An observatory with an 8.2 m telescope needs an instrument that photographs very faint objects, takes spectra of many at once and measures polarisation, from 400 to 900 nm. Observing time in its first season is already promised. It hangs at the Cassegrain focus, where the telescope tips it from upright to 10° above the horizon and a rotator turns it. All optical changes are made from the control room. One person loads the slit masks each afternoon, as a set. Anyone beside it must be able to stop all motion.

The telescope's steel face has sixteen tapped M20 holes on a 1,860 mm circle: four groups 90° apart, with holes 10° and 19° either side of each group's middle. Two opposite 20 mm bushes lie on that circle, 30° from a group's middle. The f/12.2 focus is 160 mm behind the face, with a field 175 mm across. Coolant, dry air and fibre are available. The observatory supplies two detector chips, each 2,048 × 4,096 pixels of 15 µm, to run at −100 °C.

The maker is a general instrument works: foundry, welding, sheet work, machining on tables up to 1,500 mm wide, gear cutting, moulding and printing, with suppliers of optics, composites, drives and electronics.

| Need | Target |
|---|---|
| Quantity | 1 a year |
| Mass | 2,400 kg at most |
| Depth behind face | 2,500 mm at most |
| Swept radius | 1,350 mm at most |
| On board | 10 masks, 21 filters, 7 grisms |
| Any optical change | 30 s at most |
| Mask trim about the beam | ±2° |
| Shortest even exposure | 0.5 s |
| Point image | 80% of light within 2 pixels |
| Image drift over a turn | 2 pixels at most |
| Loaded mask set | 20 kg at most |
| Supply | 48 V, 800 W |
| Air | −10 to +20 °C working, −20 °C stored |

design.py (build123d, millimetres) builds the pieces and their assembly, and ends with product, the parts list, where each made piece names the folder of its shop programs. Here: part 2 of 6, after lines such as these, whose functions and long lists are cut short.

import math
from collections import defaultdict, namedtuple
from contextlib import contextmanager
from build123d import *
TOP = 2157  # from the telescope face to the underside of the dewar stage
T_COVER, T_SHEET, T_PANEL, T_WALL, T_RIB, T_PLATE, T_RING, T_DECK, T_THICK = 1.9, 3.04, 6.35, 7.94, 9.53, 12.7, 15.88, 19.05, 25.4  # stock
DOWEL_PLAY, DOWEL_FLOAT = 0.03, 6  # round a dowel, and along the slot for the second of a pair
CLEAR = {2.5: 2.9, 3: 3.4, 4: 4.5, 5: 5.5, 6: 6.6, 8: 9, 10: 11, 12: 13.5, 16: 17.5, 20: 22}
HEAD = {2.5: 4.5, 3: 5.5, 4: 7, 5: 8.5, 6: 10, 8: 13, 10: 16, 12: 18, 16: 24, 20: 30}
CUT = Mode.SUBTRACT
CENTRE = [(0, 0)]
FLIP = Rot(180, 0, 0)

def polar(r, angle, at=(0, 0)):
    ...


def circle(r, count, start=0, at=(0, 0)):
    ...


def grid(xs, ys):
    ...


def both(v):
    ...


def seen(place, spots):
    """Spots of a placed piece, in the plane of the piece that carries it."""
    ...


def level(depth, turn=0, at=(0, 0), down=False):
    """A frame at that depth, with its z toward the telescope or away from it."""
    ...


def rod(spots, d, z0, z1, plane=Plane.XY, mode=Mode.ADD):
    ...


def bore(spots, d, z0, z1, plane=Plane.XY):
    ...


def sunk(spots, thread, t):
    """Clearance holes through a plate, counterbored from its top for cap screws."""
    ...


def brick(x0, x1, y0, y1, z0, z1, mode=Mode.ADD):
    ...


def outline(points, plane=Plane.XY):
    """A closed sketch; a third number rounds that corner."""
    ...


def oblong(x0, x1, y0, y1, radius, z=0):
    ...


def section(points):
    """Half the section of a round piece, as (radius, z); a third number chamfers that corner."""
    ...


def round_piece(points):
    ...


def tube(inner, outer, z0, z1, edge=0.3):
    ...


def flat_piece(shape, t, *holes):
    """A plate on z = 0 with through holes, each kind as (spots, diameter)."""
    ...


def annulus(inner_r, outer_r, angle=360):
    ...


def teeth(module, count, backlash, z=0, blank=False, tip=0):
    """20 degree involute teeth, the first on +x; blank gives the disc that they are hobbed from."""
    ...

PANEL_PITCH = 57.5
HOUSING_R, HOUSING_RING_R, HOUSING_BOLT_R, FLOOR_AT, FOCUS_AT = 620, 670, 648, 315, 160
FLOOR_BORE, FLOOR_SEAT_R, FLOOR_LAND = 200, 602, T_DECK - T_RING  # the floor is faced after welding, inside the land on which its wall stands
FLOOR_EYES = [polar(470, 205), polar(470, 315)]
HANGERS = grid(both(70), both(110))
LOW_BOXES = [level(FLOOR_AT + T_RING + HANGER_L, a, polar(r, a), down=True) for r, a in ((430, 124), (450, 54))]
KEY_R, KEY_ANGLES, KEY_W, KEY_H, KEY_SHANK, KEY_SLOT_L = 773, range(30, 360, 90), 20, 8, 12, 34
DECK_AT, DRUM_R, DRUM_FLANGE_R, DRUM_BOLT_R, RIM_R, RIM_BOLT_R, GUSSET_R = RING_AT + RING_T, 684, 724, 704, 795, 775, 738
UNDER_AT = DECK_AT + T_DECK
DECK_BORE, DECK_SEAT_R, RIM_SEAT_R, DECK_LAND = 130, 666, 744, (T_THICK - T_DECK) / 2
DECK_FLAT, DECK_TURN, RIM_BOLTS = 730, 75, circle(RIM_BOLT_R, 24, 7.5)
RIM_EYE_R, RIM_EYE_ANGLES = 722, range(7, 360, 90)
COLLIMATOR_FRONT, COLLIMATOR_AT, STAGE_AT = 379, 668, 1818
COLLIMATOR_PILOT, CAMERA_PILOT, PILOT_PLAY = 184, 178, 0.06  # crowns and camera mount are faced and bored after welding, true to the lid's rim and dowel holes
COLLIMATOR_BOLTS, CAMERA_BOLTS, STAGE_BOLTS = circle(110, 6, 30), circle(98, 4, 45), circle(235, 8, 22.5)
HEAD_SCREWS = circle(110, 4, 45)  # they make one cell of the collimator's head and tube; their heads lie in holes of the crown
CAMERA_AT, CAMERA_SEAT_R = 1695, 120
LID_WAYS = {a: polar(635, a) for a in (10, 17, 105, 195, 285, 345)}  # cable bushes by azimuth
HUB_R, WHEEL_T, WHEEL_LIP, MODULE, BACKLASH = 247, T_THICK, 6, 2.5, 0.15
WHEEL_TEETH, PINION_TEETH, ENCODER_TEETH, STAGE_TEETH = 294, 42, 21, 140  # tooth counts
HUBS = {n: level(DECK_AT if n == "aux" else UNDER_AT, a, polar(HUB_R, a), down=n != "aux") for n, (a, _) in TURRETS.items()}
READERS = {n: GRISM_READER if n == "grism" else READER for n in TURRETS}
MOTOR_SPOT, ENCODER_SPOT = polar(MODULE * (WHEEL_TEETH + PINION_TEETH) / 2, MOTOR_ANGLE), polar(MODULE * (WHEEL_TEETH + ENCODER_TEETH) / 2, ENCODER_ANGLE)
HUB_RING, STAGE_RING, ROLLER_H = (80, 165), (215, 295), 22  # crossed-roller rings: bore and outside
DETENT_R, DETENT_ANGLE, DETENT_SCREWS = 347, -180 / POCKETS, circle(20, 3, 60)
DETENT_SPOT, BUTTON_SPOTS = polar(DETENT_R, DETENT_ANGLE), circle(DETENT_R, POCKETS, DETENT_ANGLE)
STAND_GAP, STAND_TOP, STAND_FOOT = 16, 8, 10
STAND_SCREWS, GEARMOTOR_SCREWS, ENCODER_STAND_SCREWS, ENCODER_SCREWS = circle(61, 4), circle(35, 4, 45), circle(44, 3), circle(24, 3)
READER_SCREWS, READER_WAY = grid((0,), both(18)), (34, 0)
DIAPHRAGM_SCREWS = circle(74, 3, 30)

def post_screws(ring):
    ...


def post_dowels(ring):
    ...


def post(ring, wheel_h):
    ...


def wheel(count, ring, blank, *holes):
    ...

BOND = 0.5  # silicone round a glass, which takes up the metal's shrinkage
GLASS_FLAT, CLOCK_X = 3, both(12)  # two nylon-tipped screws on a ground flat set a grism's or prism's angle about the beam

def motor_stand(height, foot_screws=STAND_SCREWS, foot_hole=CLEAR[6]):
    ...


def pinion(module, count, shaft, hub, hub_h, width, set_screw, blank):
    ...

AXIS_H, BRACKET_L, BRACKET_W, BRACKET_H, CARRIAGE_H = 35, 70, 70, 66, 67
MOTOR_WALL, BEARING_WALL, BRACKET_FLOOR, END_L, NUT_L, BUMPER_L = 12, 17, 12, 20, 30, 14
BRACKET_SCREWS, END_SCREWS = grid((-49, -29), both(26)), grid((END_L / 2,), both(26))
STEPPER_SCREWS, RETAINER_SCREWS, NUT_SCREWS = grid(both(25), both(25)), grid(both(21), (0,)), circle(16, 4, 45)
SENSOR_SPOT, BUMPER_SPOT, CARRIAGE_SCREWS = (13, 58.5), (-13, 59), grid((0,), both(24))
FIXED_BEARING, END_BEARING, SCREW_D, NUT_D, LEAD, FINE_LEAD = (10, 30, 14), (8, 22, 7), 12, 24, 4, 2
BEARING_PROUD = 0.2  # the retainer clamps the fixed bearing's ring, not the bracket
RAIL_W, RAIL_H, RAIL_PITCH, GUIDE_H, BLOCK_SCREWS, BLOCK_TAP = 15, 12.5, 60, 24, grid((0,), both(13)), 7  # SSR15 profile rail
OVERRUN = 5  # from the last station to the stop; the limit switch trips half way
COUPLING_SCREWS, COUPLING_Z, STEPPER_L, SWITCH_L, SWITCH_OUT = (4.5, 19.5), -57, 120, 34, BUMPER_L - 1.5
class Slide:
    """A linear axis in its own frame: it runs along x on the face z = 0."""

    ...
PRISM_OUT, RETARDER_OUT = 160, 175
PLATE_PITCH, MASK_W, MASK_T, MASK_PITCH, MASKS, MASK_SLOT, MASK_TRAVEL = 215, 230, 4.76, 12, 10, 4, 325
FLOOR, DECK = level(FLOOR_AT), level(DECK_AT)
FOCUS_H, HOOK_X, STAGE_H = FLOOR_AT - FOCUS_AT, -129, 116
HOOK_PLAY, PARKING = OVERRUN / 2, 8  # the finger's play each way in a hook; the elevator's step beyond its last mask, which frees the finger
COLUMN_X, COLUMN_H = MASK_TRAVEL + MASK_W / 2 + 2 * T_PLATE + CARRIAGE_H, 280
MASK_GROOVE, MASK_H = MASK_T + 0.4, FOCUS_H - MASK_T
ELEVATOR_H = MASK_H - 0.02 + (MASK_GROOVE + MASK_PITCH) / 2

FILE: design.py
STAGE_W, CROSS_AT = 604, STAGE_AT + T_DECK + CARRIAGE_H
TABLE_AT = CROSS_AT + T_DECK + CARRIAGE_H
PRISM = Slide(DECK * Rot(0, 0, 90), (-OVERRUN, PRISM_OUT + OVERRUN), (0, -160), both(100), both(60), 340, "Prism")
RETARDER = Slide(DECK * Rot(0, 0, 90), (-PLATE_PITCH - OVERRUN, RETARDER_OUT + OVERRUN), (105, -275), (-215, 145), (0, PLATE_PITCH), 700, "Retarder", 83)
CHANGER = Slide(FLOOR * Pos(HOOK_X, 255), (-HOOK_PLAY, MASK_TRAVEL + HOOK_PLAY), (0, 0), both(56), both(28), 460, "Changer")  # its switches trip where the finger stands in the middle of a hook
ELEVATOR = Slide(FLOOR * Plane((COLUMN_X, 0, ELEVATOR_H), (0, 0, 1), (-1, 0, 0)).location, (-MASK_PITCH * (MASKS - 1 - MASK_SLOT) - PARKING - OVERRUN, MASK_PITCH * MASK_SLOT + OVERRUN), (17, 0), both(70), both(26), 220, "Elevator")
DEWAR_Y = Slide(level(STAGE_AT + T_DECK, 90, down=True), both(10), (0, 350), both(260), both(215), 520, "Stage")
DEWAR_X = Slide(level(CROSS_AT + T_DECK, 180, down=True), both(10), (0, -350), both(260), both(215), 520, "Stage")


def make_drive_bracket():
    with BuildPart() as piece:
        brick(-BRACKET_L, 0, -BRACKET_W / 2, BRACKET_W / 2, 0, BRACKET_H)
        brick(MOTOR_WALL - BRACKET_L, -BEARING_WALL, -BRACKET_W, BRACKET_W, BRACKET_FLOOR, BRACKET_H, CUT)
        bore(BRACKET_SCREWS, CLEAR[6], 0, BRACKET_FLOOR)
        axis = Plane.YZ.shift_origin((0, 0, AXIS_H))
        bore(CENTRE, 36.1, -BRACKET_L, MOTOR_WALL - BRACKET_L, axis)
        bore(STEPPER_SCREWS, 4, -BRACKET_L, MOTOR_WALL - BRACKET_L, axis)
        bore(CENTRE, FIXED_BEARING[1], BEARING_PROUD - FIXED_BEARING[2], 0, axis)
        bore(CENTRE, 24, -BEARING_WALL, 0, axis)
        bore(RETAINER_SCREWS, 4, -BEARING_WALL, 0, axis)
        bore([SENSOR_SPOT], 8, -BEARING_WALL, 0, Plane.YZ)
    return piece.part


def make_bearing_retainer():
    return flat_piece(oblong(-28, 28, -16, 16, 4), T_SHEET, (CENTRE, 24), (RETAINER_SCREWS, CLEAR[4]))


def make_end_block():
    with BuildPart() as piece:
        brick(0, END_L, -BRACKET_W / 2, BRACKET_W / 2, 0, BRACKET_H)
        for side in (-1, 1):
            brick(0, END_L, side * 40 - 20, side * 40 + 20, BRACKET_FLOOR, BRACKET_H, CUT)
        bore(END_SCREWS, CLEAR[6], 0, BRACKET_FLOOR)
        bore([(0, AXIS_H)], END_BEARING[1], 0, END_BEARING[2] + 4, Plane.YZ)  # the ring floats, for the screw to grow
        bore([(0, AXIS_H)], END_BEARING[1] - 4, 0, END_L, Plane.YZ)
        bore([SENSOR_SPOT], 8, 0, END_L, Plane.YZ)
    return piece.part


def nut_housing(height):
    """Its origin is on the screw's axis."""
    with BuildPart() as piece:
        brick(-NUT_L / 2, NUT_L / 2, -32, 32, -22, height - AXIS_H)
        bore(CENTRE, NUT_D + 0.1, -NUT_L / 2, NUT_L / 2, Plane.YZ)
        bore(NUT_SCREWS, 4, NUT_L / 2 - 14, NUT_L / 2, Plane.YZ)
        bore(CARRIAGE_SCREWS, 6, height - AXIS_H - 20, height - AXIS_H)
    return piece.part


def make_nut_housing():
    return nut_housing(CARRIAGE_H)


def make_tall_nut_housing():
    return nut_housing(RETARDER.height)


def make_stepper():
    with BuildPart() as piece:
        brick(-30, 30, -30, 30, -100, 0)
        for x, y in STEPPER_SCREWS:
            brick(x - 5.5, x + 5.5, y - 5.5, y + 5.5, -100, -8, CUT)
        rod(CENTRE, 36, 0, 2)
        rod(CENTRE, 30, -STEPPER_L, -100)  # keyed socket, with terminals for the limit switches
        bore(CENTRE, 8.06, -20, 2)
        bore(STEPPER_SCREWS, CLEAR[4], -8, 0)
    return piece.part


def make_coupling():
    with BuildPart() as piece:
        revolve(section([(4, 0), (12.5, 0, 0.5), (12.5, 9), (10, 9), (10, 15), (12.5, 15), (12.5, 24, 0.5), (4, 24)]), Axis.Z)
        bore([(0, z) for z in COUPLING_SCREWS], 4, 0, 13, Plane.YZ)
    return piece.part


def ball_screw(span):
    """z = 0 is the shoulder for the fixed bearing; the far journal is ground to m5."""
    end, seat = span - BEARING_PROUD, END_BEARING[0] / 2 + 0.004
    with BuildPart() as piece:
        revolve(section([(0, -44), (3.99, -44, 0.5), (3.99, -28), (5, -28, 0.4), (5, 0), (SCREW_D / 2, 0), (SCREW_D / 2, end + 2), (seat, end + 2), (seat, end + 11, 0.5), (0, end + 11)]), Axis.Z)
        brick(3, 5, -5, 5, -44, -32, CUT)
    return piece.part


def make_ball_nut():
    with BuildPart() as piece:
        revolve(section([(SCREW_D / 2 + 0.03, -28), (NUT_D / 2, -28, 0.5), (NUT_D / 2, 0), (20, 0), (20, 8, 0.5), (SCREW_D / 2 + 0.03, 8)]), Axis.Z)
        bore(NUT_SCREWS, CLEAR[4], 0, 8)
    return piece.part


def make_lock_nut():
    with BuildPart() as piece:
        revolve(section([(5, 0), (7.5, 0), (7.5, 4), (10, 4), (10, 11, 0.5), (5, 11)]), Axis.Z)
        for side in (-1, 1):
            brick(-10, 10, side * 10 - 2, side * 10 + 2, 4, 11, CUT)
    return piece.part


def bearing_ring(size, outer, floating=False):
    inside, outside, width = size
    r, rise = inside / 2 + 0.16 * (outside - inside) + 0.05 * outer, 0.08 * (outside - inside)
    ridge = [(r, width / 2 + rise), (r + rise, width / 2), (r, width / 2 - rise)] if floating else []
    seat = (outside if outer else inside) / 2
    return round_piece([(seat, 0, 0.3), (seat, width, 0.3), (r, width, 0.3), *ridge, (r, 0, 0.3)])


def proximity_switch(d, length):
    """Its face is at z = 0, its body below."""
    return round_piece([(0, -length), (d / 2 - 1, -length), (d / 2 - 1, 4 - length), (d / 2, 4 - length), (d / 2, 0, 0.5), (0, 0)])


def make_bumper():
    return round_piece([(0, 0), (5, 0), (5, BUMPER_L, 1), (0, BUMPER_L)])


def rail(slide):
    with BuildPart() as piece:
        side = [(RAIL_W / 2, 0), (RAIL_W / 2, 5), (RAIL_W / 2 - 1.5, 7), (RAIL_W / 2, 9), (RAIL_W / 2, RAIL_H)]
        extrude(outline(side + [(-y, z) for y, z in side[::-1]], Plane.YZ), slide.rail_l / 2, both=True)
        sunk(slide.rail_screws, 4, RAIL_H)
    return piece.part


def make_guide_block():
    with BuildPart() as piece:
        brick(-20, 20, -17, 17, 4.5, GUIDE_H)
        w = RAIL_W / 2 + 0.03
        side = [(w, 0), (w, 5), (w - 1.5, 7), (w, 9), (w, RAIL_H + 0.03)]
        extrude(outline(side + [(-y, z) for y, z in side[::-1]], Plane.YZ), 20, both=True, mode=CUT)
        bore(BLOCK_SCREWS, 4, GUIDE_H - BLOCK_TAP, GUIDE_H)
    return piece.part


def riser(slide):
    return flat_piece(Rectangle(slide.rail_l, 24), slide.height - GUIDE_H, (slide.rail_screws, 5.5))


def make_prism_riser():
    return riser(PRISM)


def make_retarder_riser():
    return riser(RETARDER)


def make_changer_riser():
    return riser(CHANGER)


def make_elevator_riser():
    return riser(ELEVATOR)


def make_stage_riser():
    return riser(DEWAR_Y)


def carriage(slide, corners, t, *holes):
    with BuildPart() as piece:
        extrude(outline(corners), t)
        for spots, thread in slide.carriage_screws():
            sunk(spots, thread, t)
        for spots, d in holes:
            bore(spots, d, 0, t)
    return piece.part


def make_deck(faced=True):
    own, turned = level(UNDER_AT, DECK_TURN), lambda spots: seen(Rot(0, 0, -DECK_TURN), spots)
    holes = [(CENTRE, DECK_BORE), (turned(DIAPHRAGM_SCREWS), 4), (turned([LID_WAYS[195]]), 24), ([s for s in RIM_BOLTS if abs(s[1]) < DECK_FLAT], CLEAR[12]),
             (turned([polar(RIM_EYE_R, a) for a in RIM_EYE_ANGLES]), 12), (turned([polar(KEY_R, a) for a in KEY_ANGLES]), KEY_SHANK - 0.02)]
    for name, hub in HUBS.items():
        here = own.inverse() * hub
        holes += [(seen(here, post_screws(HUB_RING)), 8), (seen(here, post_dowels(HUB_RING)), 7.98), (seen(here * READERS[name], READER_SCREWS), 4), (seen(here * READERS[name], [READER_WAY]), 13)]
        holes += [(seen(here, [ENCODER_SPOT]), 62), (seen(here * Pos(*ENCODER_SPOT), ENCODER_STAND_SCREWS) + seen(here * Pos(*DETENT_SPOT), DETENT_SCREWS), 6)]
        if name != "filter 2":
            holes += [(seen(here, [MOTOR_SPOT]), 90), (seen(here * Pos(*MOTOR_SPOT), STAND_SCREWS), 6)]
    with BuildSketch() as plan:
        Circle(RIM_R)
        Rectangle(4 * RIM_R, 2 * DECK_FLAT, mode=Mode.INTERSECT)
    with BuildPart() as piece:
        add(flat_piece(plan.sketch, T_THICK, *holes, *PRISM.base_holes(own), *RETARDER.base_holes(own)))
        if faced:
            for z in (0, T_THICK - DECK_LAND):
                bore(CENTRE, 2 * DECK_SEAT_R, z, z + DECK_LAND)
                extrude(Pos(0, 0, z) * annulus(RIM_SEAT_R, RIM_R + 1), DECK_LAND, mode=CUT)
    return piece.part


# ---------------------------------------------------------------- prism and wave plates
PRISM_D, PRISM_H, PRISM_SCREWS, PRISM_CLOCKS = 120, 56, circle(72, 4, 45), grid(CLOCK_X, (-30,))
THIN_BEARING, PLATE_D, PLATE_T, WORM_TEETH, POT_TEETH = (140, 156, 8), 126, 20, 200, 22  # a turn of the plate is 9.1 of the potentiometer's ten
WORM_D, WORM_H, WORM_L, WORM_WALL, WORM_WHEEL_T = 18, 22, 12, 44, 6  # module 1, one start, self-locking; the narrow wheel has straight teeth
WORM_SPOT = (0, -(WORM_TEETH + WORM_D) / 2)
POT_ANGLE, POT_R = 45, (WORM_TEETH + POT_TEETH) / 2
WORM_BRACKET_SCREWS, SMALL_MOTOR_SCREWS, POT_SCREWS = grid(both(34), (-12,)), grid(both(13), both(13)), circle(15, 2, -45)
CLAMP_SCREWS, WORM_BEARING, BEARING_PRESS = circle(82.5, 3, 30), (5, 16, 5), 0.014  # seat N7
CELL_SCREWS, CELL_RING_T, HALF_TOOTH = circle(66.5, 4, 45), 1.52, 180 / WORM_TEETH  # a ring clamps the bearing to the cell
# The potentiometer gives a plate's angle roughly; from the index switch, always met from one side, steps of 0.009 degrees are counted.
INDEX_R, INDEX_ANGLE, INDEX_SCREWS = 92, 330, grid((0,), both(8))
INDEX, INDEX_MAGNET = Rot(0, 0, INDEX_ANGLE) * Pos(INDEX_R, 0), polar(INDEX_R, INDEX_ANGLE - HALF_TOOTH)
PLATE_SPOTS, TERMINALS, TERMINAL_SCREWS = [(0, 0), (PLATE_PITCH, 0)], Pos(PLATE_PITCH / 2 - 20, -175), grid(both(34), (0,))


def make_prism_carriage():
    with BuildPart() as piece:
        add(carriage(PRISM, [(-85, 120, 6), (-85, -120, 6), (-22, -120, 10), (-22, -195, 6), (22, -195, 6), (22, -120, 10), (85, -120, 6), (85, 120, 6)], T_PLATE, (CENTRE, PRISM_D - 6)))
        sunk(PRISM_SCREWS, 4, T_PLATE)
    return piece.part


def make_prism_cell():
    r = PRISM_D / 2
    with BuildPart() as piece:
        revolve(section([(r - 3, -PRISM_H - 4), (r + 5, -PRISM_H - 4, 0.5), (r + 5, -8), (79, -8, 0.5), (79, 0, 0.5), (r + BOND, 0, 0.5), (r + BOND, -PRISM_H - 1), (r - 3, -PRISM_H - 1)]), Axis.Z)
        bore(PRISM_SCREWS, 4, -8, 0)
        bore(PRISM_CLOCKS, 4, 0, PRISM_D, Plane.XZ)
    return piece.part


def glass_disc(d, t):
    return round_piece([(0, 0), (d / 2, 0, 0.5), (d / 2, t, 0.5), (0, t)])


def make_wollaston_prism():
    with BuildPart() as piece:
        add(glass_disc(PRISM_D, PRISM_H))
        brick(-PRISM_D, PRISM_D, -PRISM_D, GLASS_FLAT - PRISM_D / 2, 0, PRISM_H, CUT)
    return piece.part


def make_retarder_carriage():
    nut, tapped = RETARDER.nut[0], [(seen(TERMINALS, TERMINAL_SCREWS), 4)]
    for spot in PLATE_SPOTS:
        here = Pos(*spot)
        tapped += [(seen(here, CLAMP_SCREWS) + seen(here * Pos(*WORM_SPOT), WORM_BRACKET_SCREWS), 4), (seen(here * Pos(*polar(POT_R, POT_ANGLE)), POT_SCREWS) + seen(here * INDEX, INDEX_SCREWS), 3), ([polar(POT_R, POT_ANGLE, spot)], 22.5)]
    corners = [(-105, 165, 8), (-105, -235, 8), (nut - 22, -235, 10), (nut - 22, -310, 6), (nut + 22, -310, 6), (nut + 22, -235, 10), (PLATE_PITCH + 105, -235, 8), (PLATE_PITCH + 105, 165, 8)]
    with BuildPart() as piece:
        add(carriage(RETARDER, corners, T_PLATE, (PLATE_SPOTS, THIN_BEARING[1] - 5), *tapped))
        bore(PLATE_SPOTS, THIN_BEARING[1], T_PLATE - THIN_BEARING[2], T_PLATE)
    return piece.part


def make_wave_plate_cell(blank=False):
    """z = 0 is the carriage's top. The spigot ends a tenth short of the bearing's face."""
    r, low, end = THIN_BEARING[0] / 2 + 0.015, WORM_H - WORM_WHEEL_T / 2, 0.1 - THIN_BEARING[2]
    with BuildPart() as piece:
        extrude(teeth(1, WORM_TEETH, BACKLASH, low, blank), WORM_WHEEL_T)
        revolve(section([(0, end), (r, end, 0.5), (r, 0), (r + 2.2, 0), (r + 2.2, low), (0, low)]), Axis.Z)
        bore(CENTRE, PLATE_D - 8, end, low)
        bore(CENTRE, PLATE_D + 2 * BOND, 0, WORM_H + WORM_WHEEL_T)
        bore(CELL_SCREWS, 3, end, end + 10)
        bore([INDEX_MAGNET], 4.1, low, low + 2)
    return piece.part


def make_cell_clamp_ring():
    return flat_piece(annulus(PLATE_D / 2 - 4, THIN_BEARING[0] / 2 + 2.2), CELL_RING_T, (CELL_SCREWS, CLEAR[3]))


def make_index_switch():
    with BuildPart() as piece:
        extrude(oblong(-4, 4, -12, 12, 1), 4)
        brick(-4, 4, -4, 4, 4, WORM_H - WORM_WHEEL_T / 2 - 1.5)
        bore(INDEX_SCREWS, CLEAR[3], 0, 4)
    return piece.part


WORM_GROOVE = math.pi / 2  # its width on the pitch line
WORM_SET_Z, WORM_JOURNAL = -35, WORM_BEARING[0] + 0.008  # ground to m5


def worm_section(stock=0):
    """stock: what is left on the journal for grinding."""
    r = WORM_JOURNAL / 2 + stock
    return section([(2.5, -41), (6.5, -41, 0.5), (6.5, -WORM_L), (WORM_D / 2 + 1, -WORM_L), (WORM_D / 2 + 1, WORM_L), (5, WORM_L), (5, WORM_WALL - 3), (3.6, WORM_WALL - 3), (3.6, WORM_WALL),
                    (r, WORM_WALL), (r, WORM_WALL + 5, 0.4 + stock), (0, WORM_WALL + 5), (0, -24), (2.5, -24)])


def make_worm():
    r, flank = WORM_D / 2, math.tan(math.radians(20))
    groove = [(r + h, side * (WORM_GROOVE / 2 + h * flank) + math.pi / 2) for side, h in ((-1, -1.25), (-1, 1.2), (1, 1.2), (1, -1.25))]
    turn = Solid.sweep(section(groove).face(), Edge.make_helix(math.pi, math.pi, r, (0, 0, math.pi / 2)), is_frenet=True)
    with BuildPart() as piece:
        revolve(worm_section(), Axis.Z)
        for k in range(-5, 4):
            add(Pos(0, 0, k * math.pi) * turn, mode=CUT)
        bore([(0, WORM_SET_Z)], 3, 0, 7, Plane.YZ)
    return piece.part


def make_worm_bracket():
    with BuildPart() as piece:
        brick(-WORM_WALL - 8, WORM_WALL + 8, -18, 16.5, 0, WORM_H + 18)
        brick(-WORM_WALL, WORM_WALL - 1.5, -20, 20, 5, 2 * WORM_H, CUT)
        axis = Plane.YZ.shift_origin((0, 0, WORM_H))
        bore(CENTRE, 22.1, -WORM_WALL - 8, -WORM_WALL, axis)
        bore(SMALL_MOTOR_SCREWS, CLEAR[3], -WORM_WALL - 8, -WORM_WALL, axis)
        bore(CENTRE, WORM_BEARING[1] - BEARING_PRESS, WORM_WALL, WORM_WALL + 8, axis)
        bore(CENTRE, WORM_BEARING[1] - 3, 0, WORM_WALL, axis)
        bore(WORM_BRACKET_SCREWS, CLEAR[4], 0, 5)
    return piece.part


def make_potentiometer():
    with BuildPart() as piece:
        revolve(section([(0, -T_PLATE), (11, -T_PLATE, 0.5), (11, 0), (19, 0), (19, 3), (8, 3), (8, 7), (3.03, 7), (3.03, -5), (0, -5)]), Axis.Z)
        bore(POT_SCREWS, CLEAR[3], 0, 3)
    return piece.part


def make_terminal_box():
    with BuildPart() as piece:
        extrude(oblong(-40, 40, -14, 14, 3), 22)
        rod(CENTRE, 16, 22, 30)
        bore(TERMINAL_SCREWS, CLEAR[4], 0, 22)
    return piece.part


def make_pot_pinion(blank=False):
    return pinion(1, POT_TEETH, 6, 15, 8, WORM_WHEEL_T + 1, 3, blank)


# ---------------------------------------------------------------- mask unit
# A mask weighs 11 N. In the beam two plungers bear on the flanks of notches in its edge: they press it on the other guide with 42 N and on two stops with 18 N,
# and it takes 50 N to draw it out. The finger then stands clear in its hook. In the stocker magnets (40 N) hold it.
MASK_EDGE, GUIDE_L, GUIDE_W, GUIDE_TOP, GUIDE_SLACK, LEAD_IN = MASK_W / 2 - 5, 210, 20, 24, 0.5, (10, 1.5)
GUIDE_SCREW_X, GUIDE_SCREW_Z, GROOVE_Y = both(95), 14, MASK_H - 0.02 + MASK_GROOVE / 2 - STAGE_H - WHEEL_T
GUIDE_SCREWS, MASK_STOPS = grid(GUIDE_SCREW_X, (-MASK_EDGE - GUIDE_SCREW_Z, MASK_EDGE + GUIDE_SLACK + GUIDE_SCREW_Z)), grid((-MASK_W / 2 - 3,), both(104))
PLUNGER_X, PLUNGER_BALL, PLUNGER_STROKE, PLUNGER_L, PLUNGER_GAP = both(70), 4.5, 1.5, 16, 0.55  # the last: from the plunger's face to the mask
PLUNGERS, MASK_NOSE = grid(PLUNGER_X, (GROOVE_Y,)), (15, 3)  # the corners lead a mask in sideways
NOTCH_W, NOTCH_DEPTH, NOTCH_FLANK, NOTCH_DIP = 6, 1.5, math.radians(40), 0.6
NOTCH_START = (PLUNGER_BALL / 2 - (PLUNGER_BALL / 2 - NOTCH_DIP) * math.cos(NOTCH_FLANK)) / math.sin(NOTCH_FLANK)  # from the seated ball back to the notch's corner
# The slit sheet is not clamped: its ring stands on shims. Six pins in radial notches centre it, and each bends a leaf of its rim outward by 0.2 mm.
# The leaves, cut with the slits, pull with 2.7 N each and keep the sheet taut; the frame shrinks only 0.03 mm from the workshop to a night of -10 C.
SHEET_T, SHEET_RING_T, SHEET_SHIM, SHEET_PIN_R, SHEET_ANGLES = 0.1, 1.21, 0.15, 97, (0, 60, 120, 180, 240, 295)  # it fits one way round
SHEET_PINS, SHEET_SCREWS = [polar(SHEET_PIN_R, a) for a in SHEET_ANGLES], circle(SHEET_PIN_R, 3, 30)
LEAF_L, LEAF_W, LEAF_CUT, LEAF_PULL = 36, 2, 0.5, 0.2
STAGE_MOTOR_SPOT = polar(MODULE * (STAGE_TEETH + PINION_TEETH) / 2, 180)
# A pin under the table swings between the prongs of a fork, and its edge trips the zero switch there. A spring of 4 N m keeps the teeth on one flank.
STAGE_SWING, STAGE_PIN, STAGE_PIN_D, STAGE_PIN_L = 2.5, (0, -160), 12, 50
FORK_H, FORK_FLOOR, FORK_BRIDGE, FORK_SCREWS = 112, 78, 10, grid(both(33), (STAGE_PIN[1],))
ZERO_SWITCH = (STAGE_PIN_D / 2, STAGE_PIN[1], STAGE_H + WHEEL_T - STAGE_PIN_L - 1.5)
FORK_OPENING = STAGE_PIN_D / 2 - STAGE_PIN[1] * math.sin(math.radians(STAGE_SWING))
ANCHORS, ANCHOR_L, SPRING_H = [(37, STAGE_PIN[1]), (113, -113)], 16, 100  # on the fork and on the table
SPRING_WIRE, SPRING_D, SPRING_COILS, SPRING_FREE, SPRING_L = 1.6, 14, 28, 62, round(math.dist(*ANCHORS) - 5, 1)
# The stocker hangs by two J-slots on shoulder screws, and two captive thumb screws lock it. It is lifted, pushed sideways and lowered by the grips in its combs.
STOCKER_H, STOCKER_W, COMB_L, COMB_T, COMB_GRIP = MASKS * MASK_PITCH + 8, 330, 225, T_RING, 34
STOCKER_HOOKS, STOCKER_LIFT, STOCKER_SHIFT, SHOULDER_D, SHOULDER_L = [(40, -150), (40, 138)], 4, 14, 8, 16
STOCKER_TAB, STOCKER_SCREWS, SHOULDER_SINK = 18, grid((-72,), both(60)), 3.2
COMB_SCREWS, COLUMN_W, COLUMN_SCREWS = grid(both(42), both(MASK_EDGE + 10.5)), 180, grid((COLUMN_X + T_DECK / 2,), both(75))
MASK_KEY_Y, MASK_KEY_W = 85, 12  # a bar that only a mask which is the right way up can pass
MASK_KEY_SCREWS = grid(both(42), (MASK_KEY_Y,))
MAGNET_SPOTS, MAGNET_W, MAGNET_T = grid((0,), both(50)), 20, 6
CHANGER_Y = CHANGER.place.position.Y
FINGER_D, FINGER_TIP, FINGER_H = 8, -5 - CHANGER_Y, FOCUS_H - MASK_T / 2 - CARRIAGE_H - T_PLATE  # from the middle of the carriage's top
ARM_SCREWS, ARM_DOWELS, ARM_FOOT = grid((0,), (0, 48)), grid((0,), (-46, 64)), 14
MASK_READER = Pos(168, -100)
MASK_HATCH = [(174, -46, 6), (198, -46, 6), (198, -182, 10), (454, -182, 4), (454, 168, 4), (198, 168, 10), (198, 32, 6), (174, 32, 6)]  # the stocker comes out downward
MASK_HATCH_SCREWS = grid((215, 435), (-191, 177))
FLOOR_WAY, MANIFOLD_BARBS, BARB_L = (-380, 120), grid(both(28), (24, 62)), 45
MANIFOLD_SCREWS, FLANGE_MANIFOLD = grid(both(64), (0,)), level(FLOOR_AT + T_RING, 0, (0, -540), down=True)
SLEEVE_SCREWS = circle(135, 4, 20)


def make_housing_floor(faced=True):
    own, motor, elevator_x = level(FLOOR_AT + T_RING), Pos(*STAGE_MOTOR_SPOT), COLUMN_X - AXIS_H
    with BuildSketch() as floor:
        add(annulus(FLOOR_BORE / 2, HOUSING_R))
        add([outline(MASK_HATCH), oblong(elevator_x - 33, elevator_x + 33, -44, 44, 4)], mode=CUT)
    with BuildPart() as piece:
        add(flat_piece(floor.sketch, T_DECK, (post_screws(STAGE_RING) + [s for b in LOW_BOXES for s in seen(b, HANGERS)], 8), (post_dowels(STAGE_RING), 7.98), ([STAGE_MOTOR_SPOT], 90), (MASK_HATCH_SCREWS, 5),
                       (seen(motor, STAND_SCREWS) + seen(FLANGE_MANIFOLD, MANIFOLD_SCREWS), 6), (COLUMN_SCREWS, CLEAR[8]), (FORK_SCREWS, CLEAR[6]), (seen(MASK_READER, READER_SCREWS) + seen(FLIP, SLEEVE_SCREWS), 4),
                       (FLOOR_EYES, 16), ([FLOOR_WAY], 24), *CHANGER.base_holes(own)))
        if faced:
            bore(CENTRE, 2 * FLOOR_SEAT_R, T_RING, T_DECK)
    return piece.part


def make_mask_hatch():
    return flat_piece(oblong(164, 461, -200, 186, 8), T_COVER, (MASK_HATCH_SCREWS, CLEAR[5]))


def make_light_sleeve():
    """It hangs under the floor and laps over the collimator without touching it; z runs downward."""
    lip = COLLIMATOR_FRONT - FLOOR_AT - T_RING - 3
    with BuildPart() as piece:
        revolve(section([(108, 0), (142, 0), (142, 5, 0.5), (127, 5), (127, lip + 23, 0.5), (124, lip + 23, 1), (124, lip), (108, lip)]), Axis.Z)
        bore(SLEEVE_SCREWS, CLEAR[4], 0, 5)
    return piece.part


def make_mask_post():
    return post(STAGE_RING, STAGE_H)


def make_mask_motor_stand():
    return motor_stand(STAGE_H - STAND_GAP)


def make_mask_table(blank=False):
    return wheel(STAGE_TEETH, STAGE_RING, blank, (GUIDE_SCREWS + ANCHORS[1:], 5), (MASK_STOPS, 5.98), ([STAGE_PIN], STAGE_PIN_D - 0.02))


def make_stop_fork():
    """It is made lying flat; y = 0 stands on the floor. Its wing carries one end of the spring."""
    wing, under = SPRING_H - ANCHOR_L, FORK_FLOOR - FORK_BRIDGE
    with BuildPart() as piece:
        extrude(outline([(-45, 0), (45, 0), (45, wing, 2), (25, wing, 8.5), (25, FORK_H, 2), (FORK_OPENING, FORK_H, 2), (FORK_OPENING, FORK_FLOOR, 8.5),
                         (-FORK_OPENING, FORK_FLOOR, 8.5), (-FORK_OPENING, FORK_H, 2), (-25, FORK_H, 2), (-45, 30, 8.5)]), T_DECK)
        extrude(oblong(-18, 26, 14, under, 8.5), T_DECK, mode=CUT)
        bore([(x, T_DECK / 2) for x, _ in FORK_SCREWS], 6, -20, 0, Plane.XZ)
        bore([(ZERO_SWITCH[0], T_DECK / 2)], 8, -FORK_FLOOR - 9, -under, Plane.XZ)
        bore([(ANCHORS[0][0], T_DECK / 2)], 5, -wing, 15 - wing, Plane.XZ)
    return piece.part


def make_spring_anchor():
    """A post with a groove for the spring's hook."""
    with BuildPart() as piece:
        revolve(section([(0, -9), (2.5, -9, 0.5), (2.5, 0), (4, 0), (4, 5), (2.5, 5), (2.5, ANCHOR_L - 1), (1.5, ANCHOR_L - 1), (1.5, ANCHOR_L + 1), (2.5, ANCHOR_L + 1), (2.5, ANCHOR_L + 4, 0.5), (0, ANCHOR_L + 4)]), Axis.Z)
        hexagon(8, 0, 5)
    return piece.part


def make_stage_spring():
    return tube(SPRING_D - 2 * SPRING_WIRE, SPRING_D, 0, SPRING_L, 0.1)


def mask_groove(length, y):
    """A groove along x, flared at both mouths."""
    side = [(k * (length / 2 - inward), MASK_GROOVE / 2 + flare) for k, inward, flare in ((-1, 0, LEAD_IN[1]), (-1, LEAD_IN[0], 0), (1, LEAD_IN[0], 0), (1, 0, LEAD_IN[1]))]
    return outline([(x, y + v) for x, v in side] + [(x, y - v) for x, v in side[::-1]])


def make_mask_guide(drilled=True):
    """It is made lying on its back, with the groove up; y = 0 stands on the table."""
    with BuildPart() as piece:
        brick(-GUIDE_L / 2, GUIDE_L / 2, 0, GUIDE_TOP, -GUIDE_W, 0)
        extrude(mask_groove(GUIDE_L, GROOVE_Y), MASK_EDGE - MASK_W / 2 - 0.02, mode=CUT)
        if drilled:
            bore(grid(GUIDE_SCREW_X, (-GUIDE_SCREW_Z,)), CLEAR[5], -GUIDE_TOP, 0, Plane.XZ)
            bore(PLUNGERS, 8, -GUIDE_W, 0)
    return piece.part


def make_mask_frame():
    """The hook at its nose takes the changer's finger."""
    w, jaw, (along, across), run = MASK_W / 2, FINGER_D / 2 + HOOK_PLAY, MASK_NOSE, NOTCH_DEPTH / math.tan(NOTCH_FLANK)
    hook = [(-w, 14, 3), (HOOK_X + jaw, 14, 1), (HOOK_X + jaw, -13, 2), (HOOK_X - jaw, -13, 2), (HOOK_X - jaw, 14, 1), (HOOK_X - jaw - 8, 14, 2), (HOOK_X - jaw - 8, -24, 5), (-w, -24, 5)]
    key = [(w - inward, MASK_KEY_Y + side * (MASK_KEY_W / 2 + 1), 1) for side, inward in ((-1, 0), (-1, 11), (1, 11), (1, 0))]
    notches = [(x - NOTCH_START + u, w - v) for x in PLUNGER_X[::-1] for u, v in ((NOTCH_W, 0), (NOTCH_W - run, NOTCH_DEPTH), (run, NOTCH_DEPTH), (0, 0))]
    edge = [(-w, across - w, 2), (along - w, -w, 10), (w - along, -w, 10), (w, across - w, 2), *key, (w, w - across, 2), (w - along, w, 10), *notches, (along - w, w, 10), (-w, w - across, 2), *hook]
    return flat_piece(outline(edge), MASK_T, (CENTRE, 182), (SHEET_PINS, 2.98), (SHEET_SCREWS, 3))


def make_slit_mask():
    leaf = SHEET_PIN_R + 1.5 - LEAF_PULL
    cut = [(leaf, LEAF_L / 2), (leaf - LEAF_CUT, LEAF_L / 2), (leaf - LEAF_CUT, 1.51), (SHEET_PIN_R - 2.5, 1.51)]
    with BuildPart() as piece:
        with BuildSketch():
            Circle(102)
            with Locations(*[(22 * math.sin(2.4 * k), 20 * k) for k in range(-3, 4)]):
                Rectangle(0.97, 12, mode=CUT)
            with Locations(*[Rot(0, 0, a) for a in SHEET_ANGLES]):
                add([outline(cut + [(x, -y) for x, y in cut[::-1]]), oblong(leaf + LEAF_W, leaf + 10, -LEAF_L, LEAF_L, 1)], mode=CUT)
        extrude(amount=SHEET_T)
        bore(SHEET_SCREWS, 6.5, 0, SHEET_T)
    return piece.part


def make_mask_clamp_ring():
    return flat_piece(annulus(91, 103), SHEET_RING_T, (SHEET_PINS + SHEET_SCREWS, CLEAR[3]))

def stocker_outline():
    """Carriage and back: x runs upward, and a tab hangs down for the thumb screws."""
    h, w, tab = STOCKER_H / 2, STOCKER_W / 2, 75
    return [(h, -w, 3), (h, w, 3), (-h, w, 3), (-h, tab, 9), (-h - STOCKER_TAB, tab, 5), (-h - STOCKER_TAB, -tab, 5), (-h, -tab, 9), (-h, -w, 3)]


def make_elevator_carriage():
    with BuildPart() as piece:
        add(carriage(ELEVATOR, stocker_outline(), T_PLATE, (STOCKER_SCREWS, 5), (STOCKER_HOOKS, 6)))
        bore(STOCKER_HOOKS, SHOULDER_D + 0.1, T_PLATE - SHOULDER_SINK, T_PLATE)
    return piece.part


def make_stocker_back():
    half, r = STOCKER_H / 2, SHOULDER_D / 2 + 0.1
    with BuildPart() as piece:
        add(flat_piece(outline(stocker_outline()), T_PLATE, (COMB_SCREWS + MASK_KEY_SCREWS, CLEAR[4]), (STOCKER_SCREWS, CLEAR[5])))
        bore(COMB_SCREWS + MASK_KEY_SCREWS, HEAD[4] + 1, 0, 4.5)
        for _, y in MAGNET_SPOTS:
            extrude(oblong(-half + 3, half - 3, y - MAGNET_W / 2 - 0.2, y + MAGNET_W / 2 + 0.2, 3.5, T_PLATE - MAGNET_T), MAGNET_T, mode=CUT)
        for x, y in STOCKER_HOOKS:
            seat, low, mouth = x + SHOULDER_D / 2, x - STOCKER_LIFT - r, y + STOCKER_SHIFT
            extrude(outline([(seat, y - r, 3.8), (seat, y + r, 3.8), (low + 2 * r, y + r), (low + 2 * r, mouth - r), (half - 6, mouth - r), (half, mouth - r - 3), (half, mouth + r + 3), (half - 6, mouth + r), (low, mouth + r, 4), (low, y - r, 4)]), T_PLATE, mode=CUT)
    return piece.part


def make_magnet_strip():
    return flat_piece(oblong(-STOCKER_H / 2 + 3.2, STOCKER_H / 2 - 3.2, -MAGNET_W / 2, MAGNET_W / 2, 3.5), MAGNET_T)


def make_mask_key():
    return flat_piece(oblong(3 - STOCKER_H / 2, STOCKER_H / 2 - 3, MASK_KEY_Y - MASK_KEY_W / 2, MASK_KEY_Y + MASK_KEY_W / 2, 1), T_RIB, (MASK_KEY_SCREWS, 4))


def make_stocker_comb():
    """It is made lying on its back, with the grooves up."""
    w, h = COMB_L / 2, STOCKER_H / 2
    with BuildPart() as piece:
        extrude(outline([(w, h), (-w, h), (-w, -h), (-68, -h, 9), (-68, -h - COMB_GRIP, 15), (68, -h - COMB_GRIP, 15), (68, -h, 9), (w, -h)], Plane.XY.offset(-COMB_T)), COMB_T)
        extrude(oblong(-56, 56, 9 - h - COMB_GRIP, -h, 10, -COMB_T), COMB_T, mode=CUT)
        for k in range(MASKS):
            extrude(mask_groove(COMB_L, MASK_PITCH * (k - (MASKS - 1) / 2)), MASK_EDGE - MASK_W / 2 - GUIDE_SLACK, mode=CUT)
        for end in (-w, w - 16):
            bore([(x, MASK_EDGE - y) for x, y in COMB_SCREWS if y > 0], 4, end, end + 16, Plane.YZ)
    return piece.part


def make_shoulder_screw():
    """z = 0 is the end of its shoulder."""
    with BuildPart() as piece:
        revolve(section([(0, -11), (3, -11, 0.6), (3, 0), (SHOULDER_D / 2 - 0.015, 0), (SHOULDER_D / 2 - 0.015, SHOULDER_L), (6.5, SHOULDER_L, 1), (6.5, SHOULDER_L + 5.5, 0.5), (0, SHOULDER_L + 5.5)]), Axis.Z)
        hexagon(4, SHOULDER_L + 2, SHOULDER_L + 5.5, CUT)
    return piece.part


def make_thumb_screw():
    return round_piece([(0, -23), (2.5, -23, 0.8), (2.5, 0), (5, 0), (5, 6), (8, 6, 0.5), (8, 16, 1), (0, 16)])


COLUMN = ELEVATOR.place * Pos(0, 0, -T_DECK)


def make_elevator_column():
    w = COLUMN_W / 2
    with BuildPart() as piece:
        add(flat_piece(outline([(-ELEVATOR_H, -w), (COLUMN_H - ELEVATOR_H, -w, 12), (COLUMN_H - ELEVATOR_H, w, 12), (-ELEVATOR_H, w)]), T_DECK, *ELEVATOR.base_holes(COLUMN)))
        bore([(y, T_DECK / 2) for _, y in COLUMN_SCREWS], 8, -ELEVATOR_H, 26 - ELEVATOR_H, Plane.YZ)
    return piece.part


def make_changer_carriage():
    return carriage(CHANGER, [(-50, -75, 6), (50, -75, 6), (50, 75, 6), (-50, 75, 6)], T_PLATE, (ARM_SCREWS, 6), (ARM_DOWELS, 5.98))


def make_changer_arm():
    """It reaches over the mask guide; the finger, a pin in its end, lies level with the hook of one mask only."""
    end, under, top = FINGER_TIP + 27, FINGER_H + 22, FINGER_H + 47
    with BuildPart() as piece:
        extrude(outline([(75, 0), (75, ARM_FOOT), (-30, ARM_FOOT, 9), (-30, top, 9), (end, top, 9), (end, FINGER_H - 8), (end + 30, FINGER_H - 8), (end + 30, under, 9), (-62, under, 9), (-62, 0)]), T_DECK)
        bore([(y, T_DECK / 2) for _, y in ARM_SCREWS], CLEAR[6], -ARM_FOOT, 0, Plane.XZ)
        bore([(y, T_DECK / 2) for _, y in ARM_DOWELS], 6 + DOWEL_PLAY, -ARM_FOOT, 0, Plane.XZ)
        bore([(FINGER_H, T_DECK / 2)], FINGER_D - 0.02, end, end + 30, Plane.YZ)
    return piece.part


# ---------------------------------------------------------------- lens cells: (radius, depth), with z = 0 at the cell's flange
# Each lens: its glass, its radius, and for each face the depth of its vertex and its radius of curvature (0: flat). Glasses, curvatures
# The collimator (f = 1098) makes a 90 mm pupil at depth 1368 from the f/12.2 beam. The camera (f = 330) focuses it through the window on the CCDs.
# From 400 to 900 nm, 80% of a point's light falls within 1.5 pixels in images, and within 2 in spectra (2.5 in their far corners); a 0.4 arcsec slit is 3.9 wide.
# Lenses 4 and 5 shrink alike and are cemented. In the other groups a shim on the lands keeps a gap, which is filled with soft optical gel; the gel is left out
GEL, GELLED = 0.1, (1, 6, 7, 9, 10)  # the lenses that such a gap follows
LENSES = [("N-SK5", 104, (384, 490), (402, 173)), ("N-FK51A", 104, (402 + GEL, 173), (451.5, -417)), ("fused silica", 104, (452.5, 143.5), (482.5, 168)),
          ("LLF1", 63, (629, 0), (644, -305)), ("N-FK5", 63, (644, -305), (655, 113.5)),
          ("LLF1", 70, (1046.5, -1350), (1058, 1120)), ("N-FK51A", 70, (1058 + GEL, 1120), (1086, -141)), ("N-SK5", 70, (1086 + GEL, -141), (1099, -215)),
          ("N-SK5", 72, (1554, 286), (1562, 120)), ("CaF2", 72, (1562 + GEL, 120), (1599, -239)), ("N-SK5", 72, (1599 + GEL, -239), (1609, 0)), ("CaF2", 72, (1613.5, 155), (1645, 0)),
          ("N-FK51A", 49, (1847.5, 151.5), (1893, 1050)), ("N-SK5", 49, (1914, -100), (1928.5, 1930))]  # the last is wide enough for the ends of the outer spectra
# Each lens is edged so that its seat still has play 40 K below the workshop's 20 C.
GROWTH, COOLING, COLD_PLAY = {"brass": 20.5, "CaF2": 18.4, "N-FK51A": 12.7, "N-FK5": 9.2, "LLF1": 8.1, "N-SK5": 5.5, "fused silica": 0.5}, 40, 0.02  # millionths per K
LENS_LAND, LENS_LIP, CELL_PITCH, FRONT, REAR = 4, 3.5, 1.5, 0, 1
# A retainer is screwed home on brass, and presses its stack through a silicone O-ring with about ten times the stack's weight, warm or cold.
RETAINERS = {"Front": (216, 1, FRONT, 3), "Middle": (154, 4, FRONT, 2), "Rear": (148, 8, REAR, 2), "Camera": (152, 9, FRONT, 2), "Field": (106, 14, REAR, 2)}  # thread, lens, its face, the O-ring's cord
RETAINER_L, RETAINER_NOSE, RUN_OUT, CUSHION_SQUEEZE = 9.5, 3.5, 3, 0.2
HEAD_FLANGE_AT, TUBE_FLANGE_AT, CAPSULE_AT, CAMERA_JOINT_AT, NOSE_AT, CAMERA_THREAD = 637, 656, 679, 1768, 1941, 134
# The eyes lift the whole collimator, whose centre of gravity lies below them. On the bench, head and tube are each lifted by two M6 eyes in their tops
HEAD_EYE_Z, HEAD_LIFTS, TUBE_LIFTS = COLLIMATOR_AT - (HEAD_FLANGE_AT + TUBE_FLANGE_AT) / 2, circle(115, 2), circle(110, 2)


def rim(number, face):
    """The depth of the flat land round a face of that lens."""
    _, r, *faces = LENSES[number - 1]
    vertex, radius = faces[face]
    return round(vertex + radius * (1 - math.sqrt(1 - ((r - LENS_LAND) / radius)**2)), 3) if radius else vertex


def lens_seat(number):
    return LENSES[number - 1][1]


def home(name, share=1):
    """The depth of the shoulder on which that retainer stops; share 0.5 gives the middle of its O-ring."""
    _, number, face, cord = RETAINERS[name]
    return round(rim(number, face) + share * cord * (1 - CUSHION_SQUEEZE) * (1 if face == REAR else -1), 3)


def cushion(name):
    """Bore and cord of a retainer's O-ring."""
    _, number, _, cord = RETAINERS[name]
    return 2 * (lens_seat(number) - cord - 1), cord


CELL_THREADS = {  # diameter, depth of the cell's flange, from, to, male
    "Collimator head": [(RETAINERS["Front"][0], COLLIMATOR_AT, COLLIMATOR_FRONT, home("Front") - RUN_OUT)],
    "Collimator tube": [(RETAINERS["Middle"][0], COLLIMATOR_AT, 612, 628), (RETAINERS["Rear"][0], COLLIMATOR_AT, 1100, home("Rear") + RUN_OUT)],
    "Camera barrel": [(RETAINERS["Camera"][0], CAMERA_AT, 1551, home("Camera") - RUN_OUT), (CAMERA_THREAD, CAMERA_AT, CAMERA_JOINT_AT, CAMERA_JOINT_AT - 16)],
    "Camera nose": [(CAMERA_THREAD, CAMERA_AT, CAMERA_JOINT_AT - 14, CAMERA_JOINT_AT - 4.15, True), (RETAINERS["Field"][0], CAMERA_AT, NOSE_AT, home("Field") + RUN_OUT)]}


def mouth(name):
    """A barrel's section from the lens seat over the retainer's shoulder to its thread."""
    d, number, *_ = RETAINERS[name]
    return [(lens_seat(number), home(name), 0.5), (d / 2, home(name))]


def cell(points, flange_at):
    return [(p[0], flange_at - p[1], *p[2:]) for p in points]


def lens(number):
    """z = 0 is the land of its front face."""
    glass, seat, *faces = LENSES[number - 1]
    zero, r = rim(number, FRONT), seat - round(seat * (GROWTH["brass"] - GROWTH[glass]) * COOLING / 1e6 + COLD_PLAY, 2)
    with BuildPart() as piece:
        with BuildSketch(Plane.XZ):
            with BuildLine():
                for face, ((vertex, radius), edge) in enumerate(zip(faces, (-0.4, 0.4))):
                    land, z = seat - LENS_LAND, zero - rim(number, face)
                    RadiusArc((0, zero - vertex), (land, z), radius) if radius else Line((0, z), (land, z))
                    Polyline((land, z), (r - 0.4, z), (r, z + edge))
                Line((r, -0.4), (r, zero - rim(number, REAR) + 0.4))
                Line((0, zero - faces[FRONT][0]), (0, zero - faces[REAR][0]))
            make_face()
        revolve(axis=Axis.Z)
    return piece.part


def lens_shim(r):
    return flat_piece(annulus(r - LENS_LIP, r - 0.1), GEL)


def make_collimator_head():
    seat, shoulder = lens_seat(3), rim(3, REAR)
    with BuildPart() as piece:
        revolve(section(cell([(108, COLLIMATOR_FRONT), (122, COLLIMATOR_FRONT, 1), (122, 528), (116, 528), (116, 561), (88, 561), (88, 598), (100, 598), (100, 614), (88, 614), (88, HEAD_FLANGE_AT), (122, HEAD_FLANGE_AT), (122, TUBE_FLANGE_AT, 0.5),
                              (83, TUBE_FLANGE_AT, 0.5), (83, 528), (seat - LENS_LIP, shoulder), (seat, shoulder), *mouth("Front")], COLLIMATOR_AT)), Axis.Z)
        bore(COLLIMATOR_BOLTS, CLEAR[8], COLLIMATOR_AT - TUBE_FLANGE_AT, COLLIMATOR_AT - HEAD_FLANGE_AT)
        bore(HEAD_SCREWS, 6, COLLIMATOR_AT - TUBE_FLANGE_AT, COLLIMATOR_AT - HEAD_FLANGE_AT)
        bore(HEAD_LIFTS, 6, COLLIMATOR_AT - COLLIMATOR_FRONT - 18, COLLIMATOR_AT - COLLIMATOR_FRONT)
        for turn in (0, 180):
            bore([(0, HEAD_EYE_Z)], 8, 103, 122, Plane.YZ.rotated((0, 0, turn)))
    return piece.part


def make_collimator_tube():
    """The collimator's barrel is longer than the lathe takes, so it is in two lengths."""
    seat, shoulder, pilot = lens_seat(6), rim(6, FRONT), (COLLIMATOR_PILOT - PILOT_PLAY) / 2
    with BuildPart() as piece:
        revolve(section(cell([(77, 612), (82.97, 612, 1), (82.97, TUBE_FLANGE_AT), (122, TUBE_FLANGE_AT, 0.5), (122, COLLIMATOR_AT, 0.5), (pilot, COLLIMATOR_AT), (pilot, 680, 1), (86, 680), (86, 1100, 1), (74, 1100),
                              *mouth("Rear")[::-1], (seat, shoulder), (seat - LENS_LIP, shoulder), (seat - LENS_LIP, CAPSULE_AT), (75.05, CAPSULE_AT), (75.05, 631, 0.5), (77, 631)], COLLIMATOR_AT)), Axis.Z)
        for spots, d in ((COLLIMATOR_BOLTS, CLEAR[8]), (HEAD_SCREWS, CLEAR[6]), (TUBE_LIFTS, 6)):
            bore(spots, d, 0, COLLIMATOR_AT - TUBE_FLANGE_AT)
    return piece.part


def make_lens_capsule():
    seat, shoulder = lens_seat(4), rim(5, REAR)
    return round_piece(cell([(seat, home("Middle"), 0.5), (75, home("Middle"), 0.5), (75, CAPSULE_AT, 0.5), (seat - LENS_LIP, CAPSULE_AT), (seat - LENS_LIP, shoulder), (seat, shoulder)], CAPSULE_AT))


def spacer(number):
    """The ring that follows that lens."""
    inner, outer, end = lens_seat(number) - LENS_LIP, lens_seat(number) - 0.05, rim(number, REAR) - rim(number + 1, FRONT)
    return round_piece([(inner, end, 0.3), (outer, end, 0.3), (outer, 0), (inner, 0)])


def make_collimator_spacer():
    return spacer(2)


def make_camera_spacer():
    return spacer(11)


def make_field_spacer():
    return spacer(13)


def retainer(name):
    """z = 0 bears on the shoulder and the O-ring, and its plain nose passes the thread's run-out; two holes take a pin spanner."""
    d, number, *_ = RETAINERS[name]
    inner, nose = lens_seat(number) - LENS_LIP, d / 2 - 1.2
    with BuildPart() as piece:
        revolve(section([(inner, 0), (nose, 0, 0.3), (nose, RETAINER_NOSE), (d / 2, RETAINER_NOSE, 1), (d / 2, RETAINER_L), (inner, RETAINER_L)]), Axis.Z)
        bore(circle(inner + 2.7, 2), 2.5, RETAINER_L - 4, RETAINER_L)
    return piece.part


def make_front_retainer():
    return retainer("Front")


def make_middle_retainer():
    return retainer("Middle")


def make_rear_retainer():
    return retainer("Rear")


def make_camera_retainer():
    return retainer("Camera")


def make_field_retainer():
    return retainer("Field")


def make_camera_barrel():
    seat, shoulder, pilot = lens_seat(9), rim(12, REAR), (CAMERA_PILOT - PILOT_PLAY) / 2
    with BuildPart() as piece:
        revolve(section(cell([(RETAINERS["Camera"][0] / 2, 1551), (83, 1551, 1), (83, 1663), (79, 1663), (79, 1689), (pilot, 1689, 1), (pilot, CAMERA_AT), (110, CAMERA_AT, 0.5), (110, CAMERA_AT + 14, 0.5), (79, CAMERA_AT + 14), (79, CAMERA_JOINT_AT, 1),
                              (CAMERA_THREAD / 2, CAMERA_JOINT_AT), (CAMERA_THREAD / 2, CAMERA_JOINT_AT - 19), (65, CAMERA_JOINT_AT - 19), (65, CAMERA_AT + 4), (seat - LENS_LIP, shoulder), (seat, shoulder), *mouth("Camera")], CAMERA_AT)), Axis.Z)
        bore(CAMERA_BOLTS, CLEAR[8], -14, 0)
    return piece.part


def make_camera_nose():
    seat, shoulder, joint = lens_seat(13), rim(13, FRONT), CAMERA_JOINT_AT
    return round_piece(cell([(60, joint - 14), (CAMERA_THREAD / 2, joint - 14, 1), (CAMERA_THREAD / 2, joint - 4.15), (CAMERA_THREAD / 2 - 1.5, joint - 4.15), (CAMERA_THREAD / 2 - 1.5, joint), (72, joint), (72, joint + 6, 0.5), (60, joint + 6), (60, NOSE_AT, 1),
                             (RETAINERS["Field"][0] / 2, NOSE_AT), *mouth("Field")[::-1], (seat, shoulder), (seat - LENS_LIP, shoulder), (seat - LENS_LIP, shoulder - 3), (49, shoulder - 7), (56, joint + 10)], CAMERA_AT))


# ---------------------------------------------------------------- dewar stage and dewar
FOCUS_W, BOTTOM_AT, FOCUS_TRAVEL = 450, TOP - T_PLATE, 3
FOCUS_TOP = TABLE_AT + T_DECK
FOCUS_WALL_H = BOTTOM_AT - FOCUS_TOP
RIB_X, RIB_REACH, RIB_SCREW_Y = both(140), 48, (55, 100)
WALL_PLACES = [Rot(0, 0, 90 * k) * Pos(-T_DECK / 2, FOCUS_W / 2 - T_DECK) for k in range(4)]
WALL_SCREWS = grid([x + T_DECK / 2 for x in RIB_X], (T_DECK / 2,))
ALL_WALL_SCREWS = [s for p in WALL_PLACES for s in seen(p, WALL_SCREWS)]
SHAFTS, SHAFT_D, SHAFT_SPIGOT, BUSH_D, BUSH_L, BUSH_SCREWS = grid(both(145), both(145)), 20, 12, 32, 80, circle(21.5, 4, 45)  # LMF20L
DEWAR_AT, DEWAR_D, DEWAR_H, DEWAR_BORE, DEWAR_LID, CCD_AT = 1950, 200, 100, 176, 13, 1963
CARRIER_AT, LID_SPIGOT = DEWAR_AT + DEWAR_H, 10
FOCUS_SPOT, FOCUS_BUMPER, FOCUS_SWITCH = (150, 0), (174, 24), (172, -24)
FOCUS_HEAD_H = BOTTOM_AT - CARRIER_AT - T_PLATE - BUMPER_L - FOCUS_TRAVEL
FOCUS_MOTOR_SCREWS = grid(both(22), both(22))
LID_SCREWS, DEWAR_SCREWS, COOLER_SCREWS, PORTS, COLD_POSTS = circle(94, 6), circle(94, 3, 30), circle(28, 4, 45), [(-62, 0), (0, -62)], circle(56, 4, 45)
BOARD_AT, COLD_TIP_AT, CCD_PITCH, HEATER_X, PT100_SPOT = CCD_AT + 12, 2001, 31.4, -30, (-30, -20)  # the spectra run along x, the length of the CCDs
COLD_POST_L, POST_D, POST_THREAD, POST_STUD, POST_RELIEF = CARRIER_AT - DEWAR_LID - LID_SPIGOT - BOARD_AT - 6, 14, 10, 10, 2.5
POST_BORE, POST_TAP, POST_VENT_Z = 4.5, 14, 8
STRAP_SCREWS, GETTER_SPOT = grid((41,), both(7)), (0, 28)
# A felt ring on the fixed baffle wipes a hood on the table, which closes round the dewar: the beam is shut in over the whole travel.
HOOD_AT, HOOD_R, HOOD_SCREWS, FELT_T, FELT_PRESS = DEWAR_AT - FOCUS_TRAVEL - 6, DEWAR_D / 2 + 1, circle(114, 4, 45), 3, 0.4
BAFFLE_L, BAFFLE_END = HOOD_AT - FELT_T + FELT_PRESS - STAGE_AT - T_DECK, (64, 101)
# Dry air (2 l/min, dew point -40 C) from the telescope enters the hood, sweeps the window and leaves round the camera, so the window doesn't frost
AIR_AT, AIR_D, AIR_INLET = DEWAR_AT - 2, 4, (PANEL_PITCH, -122)
COOLER_D, COOLER_DROP, COOLER_CLIP = 62, 54, (0, 165)
BAFFLE_SCREWS, STAGE_MANIFOLD = circle(110, 3), level(STAGE_AT + T_DECK, 0, (-160, -348), down=True)
SHELF = {"Ion pump": (75, -302), "Vacuum valve": (-85, -302), "Pump supply": (235, -272), "Preamplifier": (-285, 0)}
SHELF_SCREWS = grid(both(18), (0,))
STAGE_BASE, BOTTOM = level(STAGE_AT, 90, down=True), level(BOTTOM_AT + T_PLATE)


def stage_outline(ears):
    """A square plate with ears on its sides: (quarter turns, from, to, how far out)."""
    w, corners = STAGE_W / 2, []
    for k in range(4):
        side = [(w, -w, 8)] + [p for turn, a, b, out in ears if turn == k for p in ((w, a, 10), (out, a, 8), (out, b, 8), (w, b, 10))]
        corners += [(*seen(Rot(0, 0, 90 * k), [p[:2]])[0], p[2]) for p in side]
    return corners
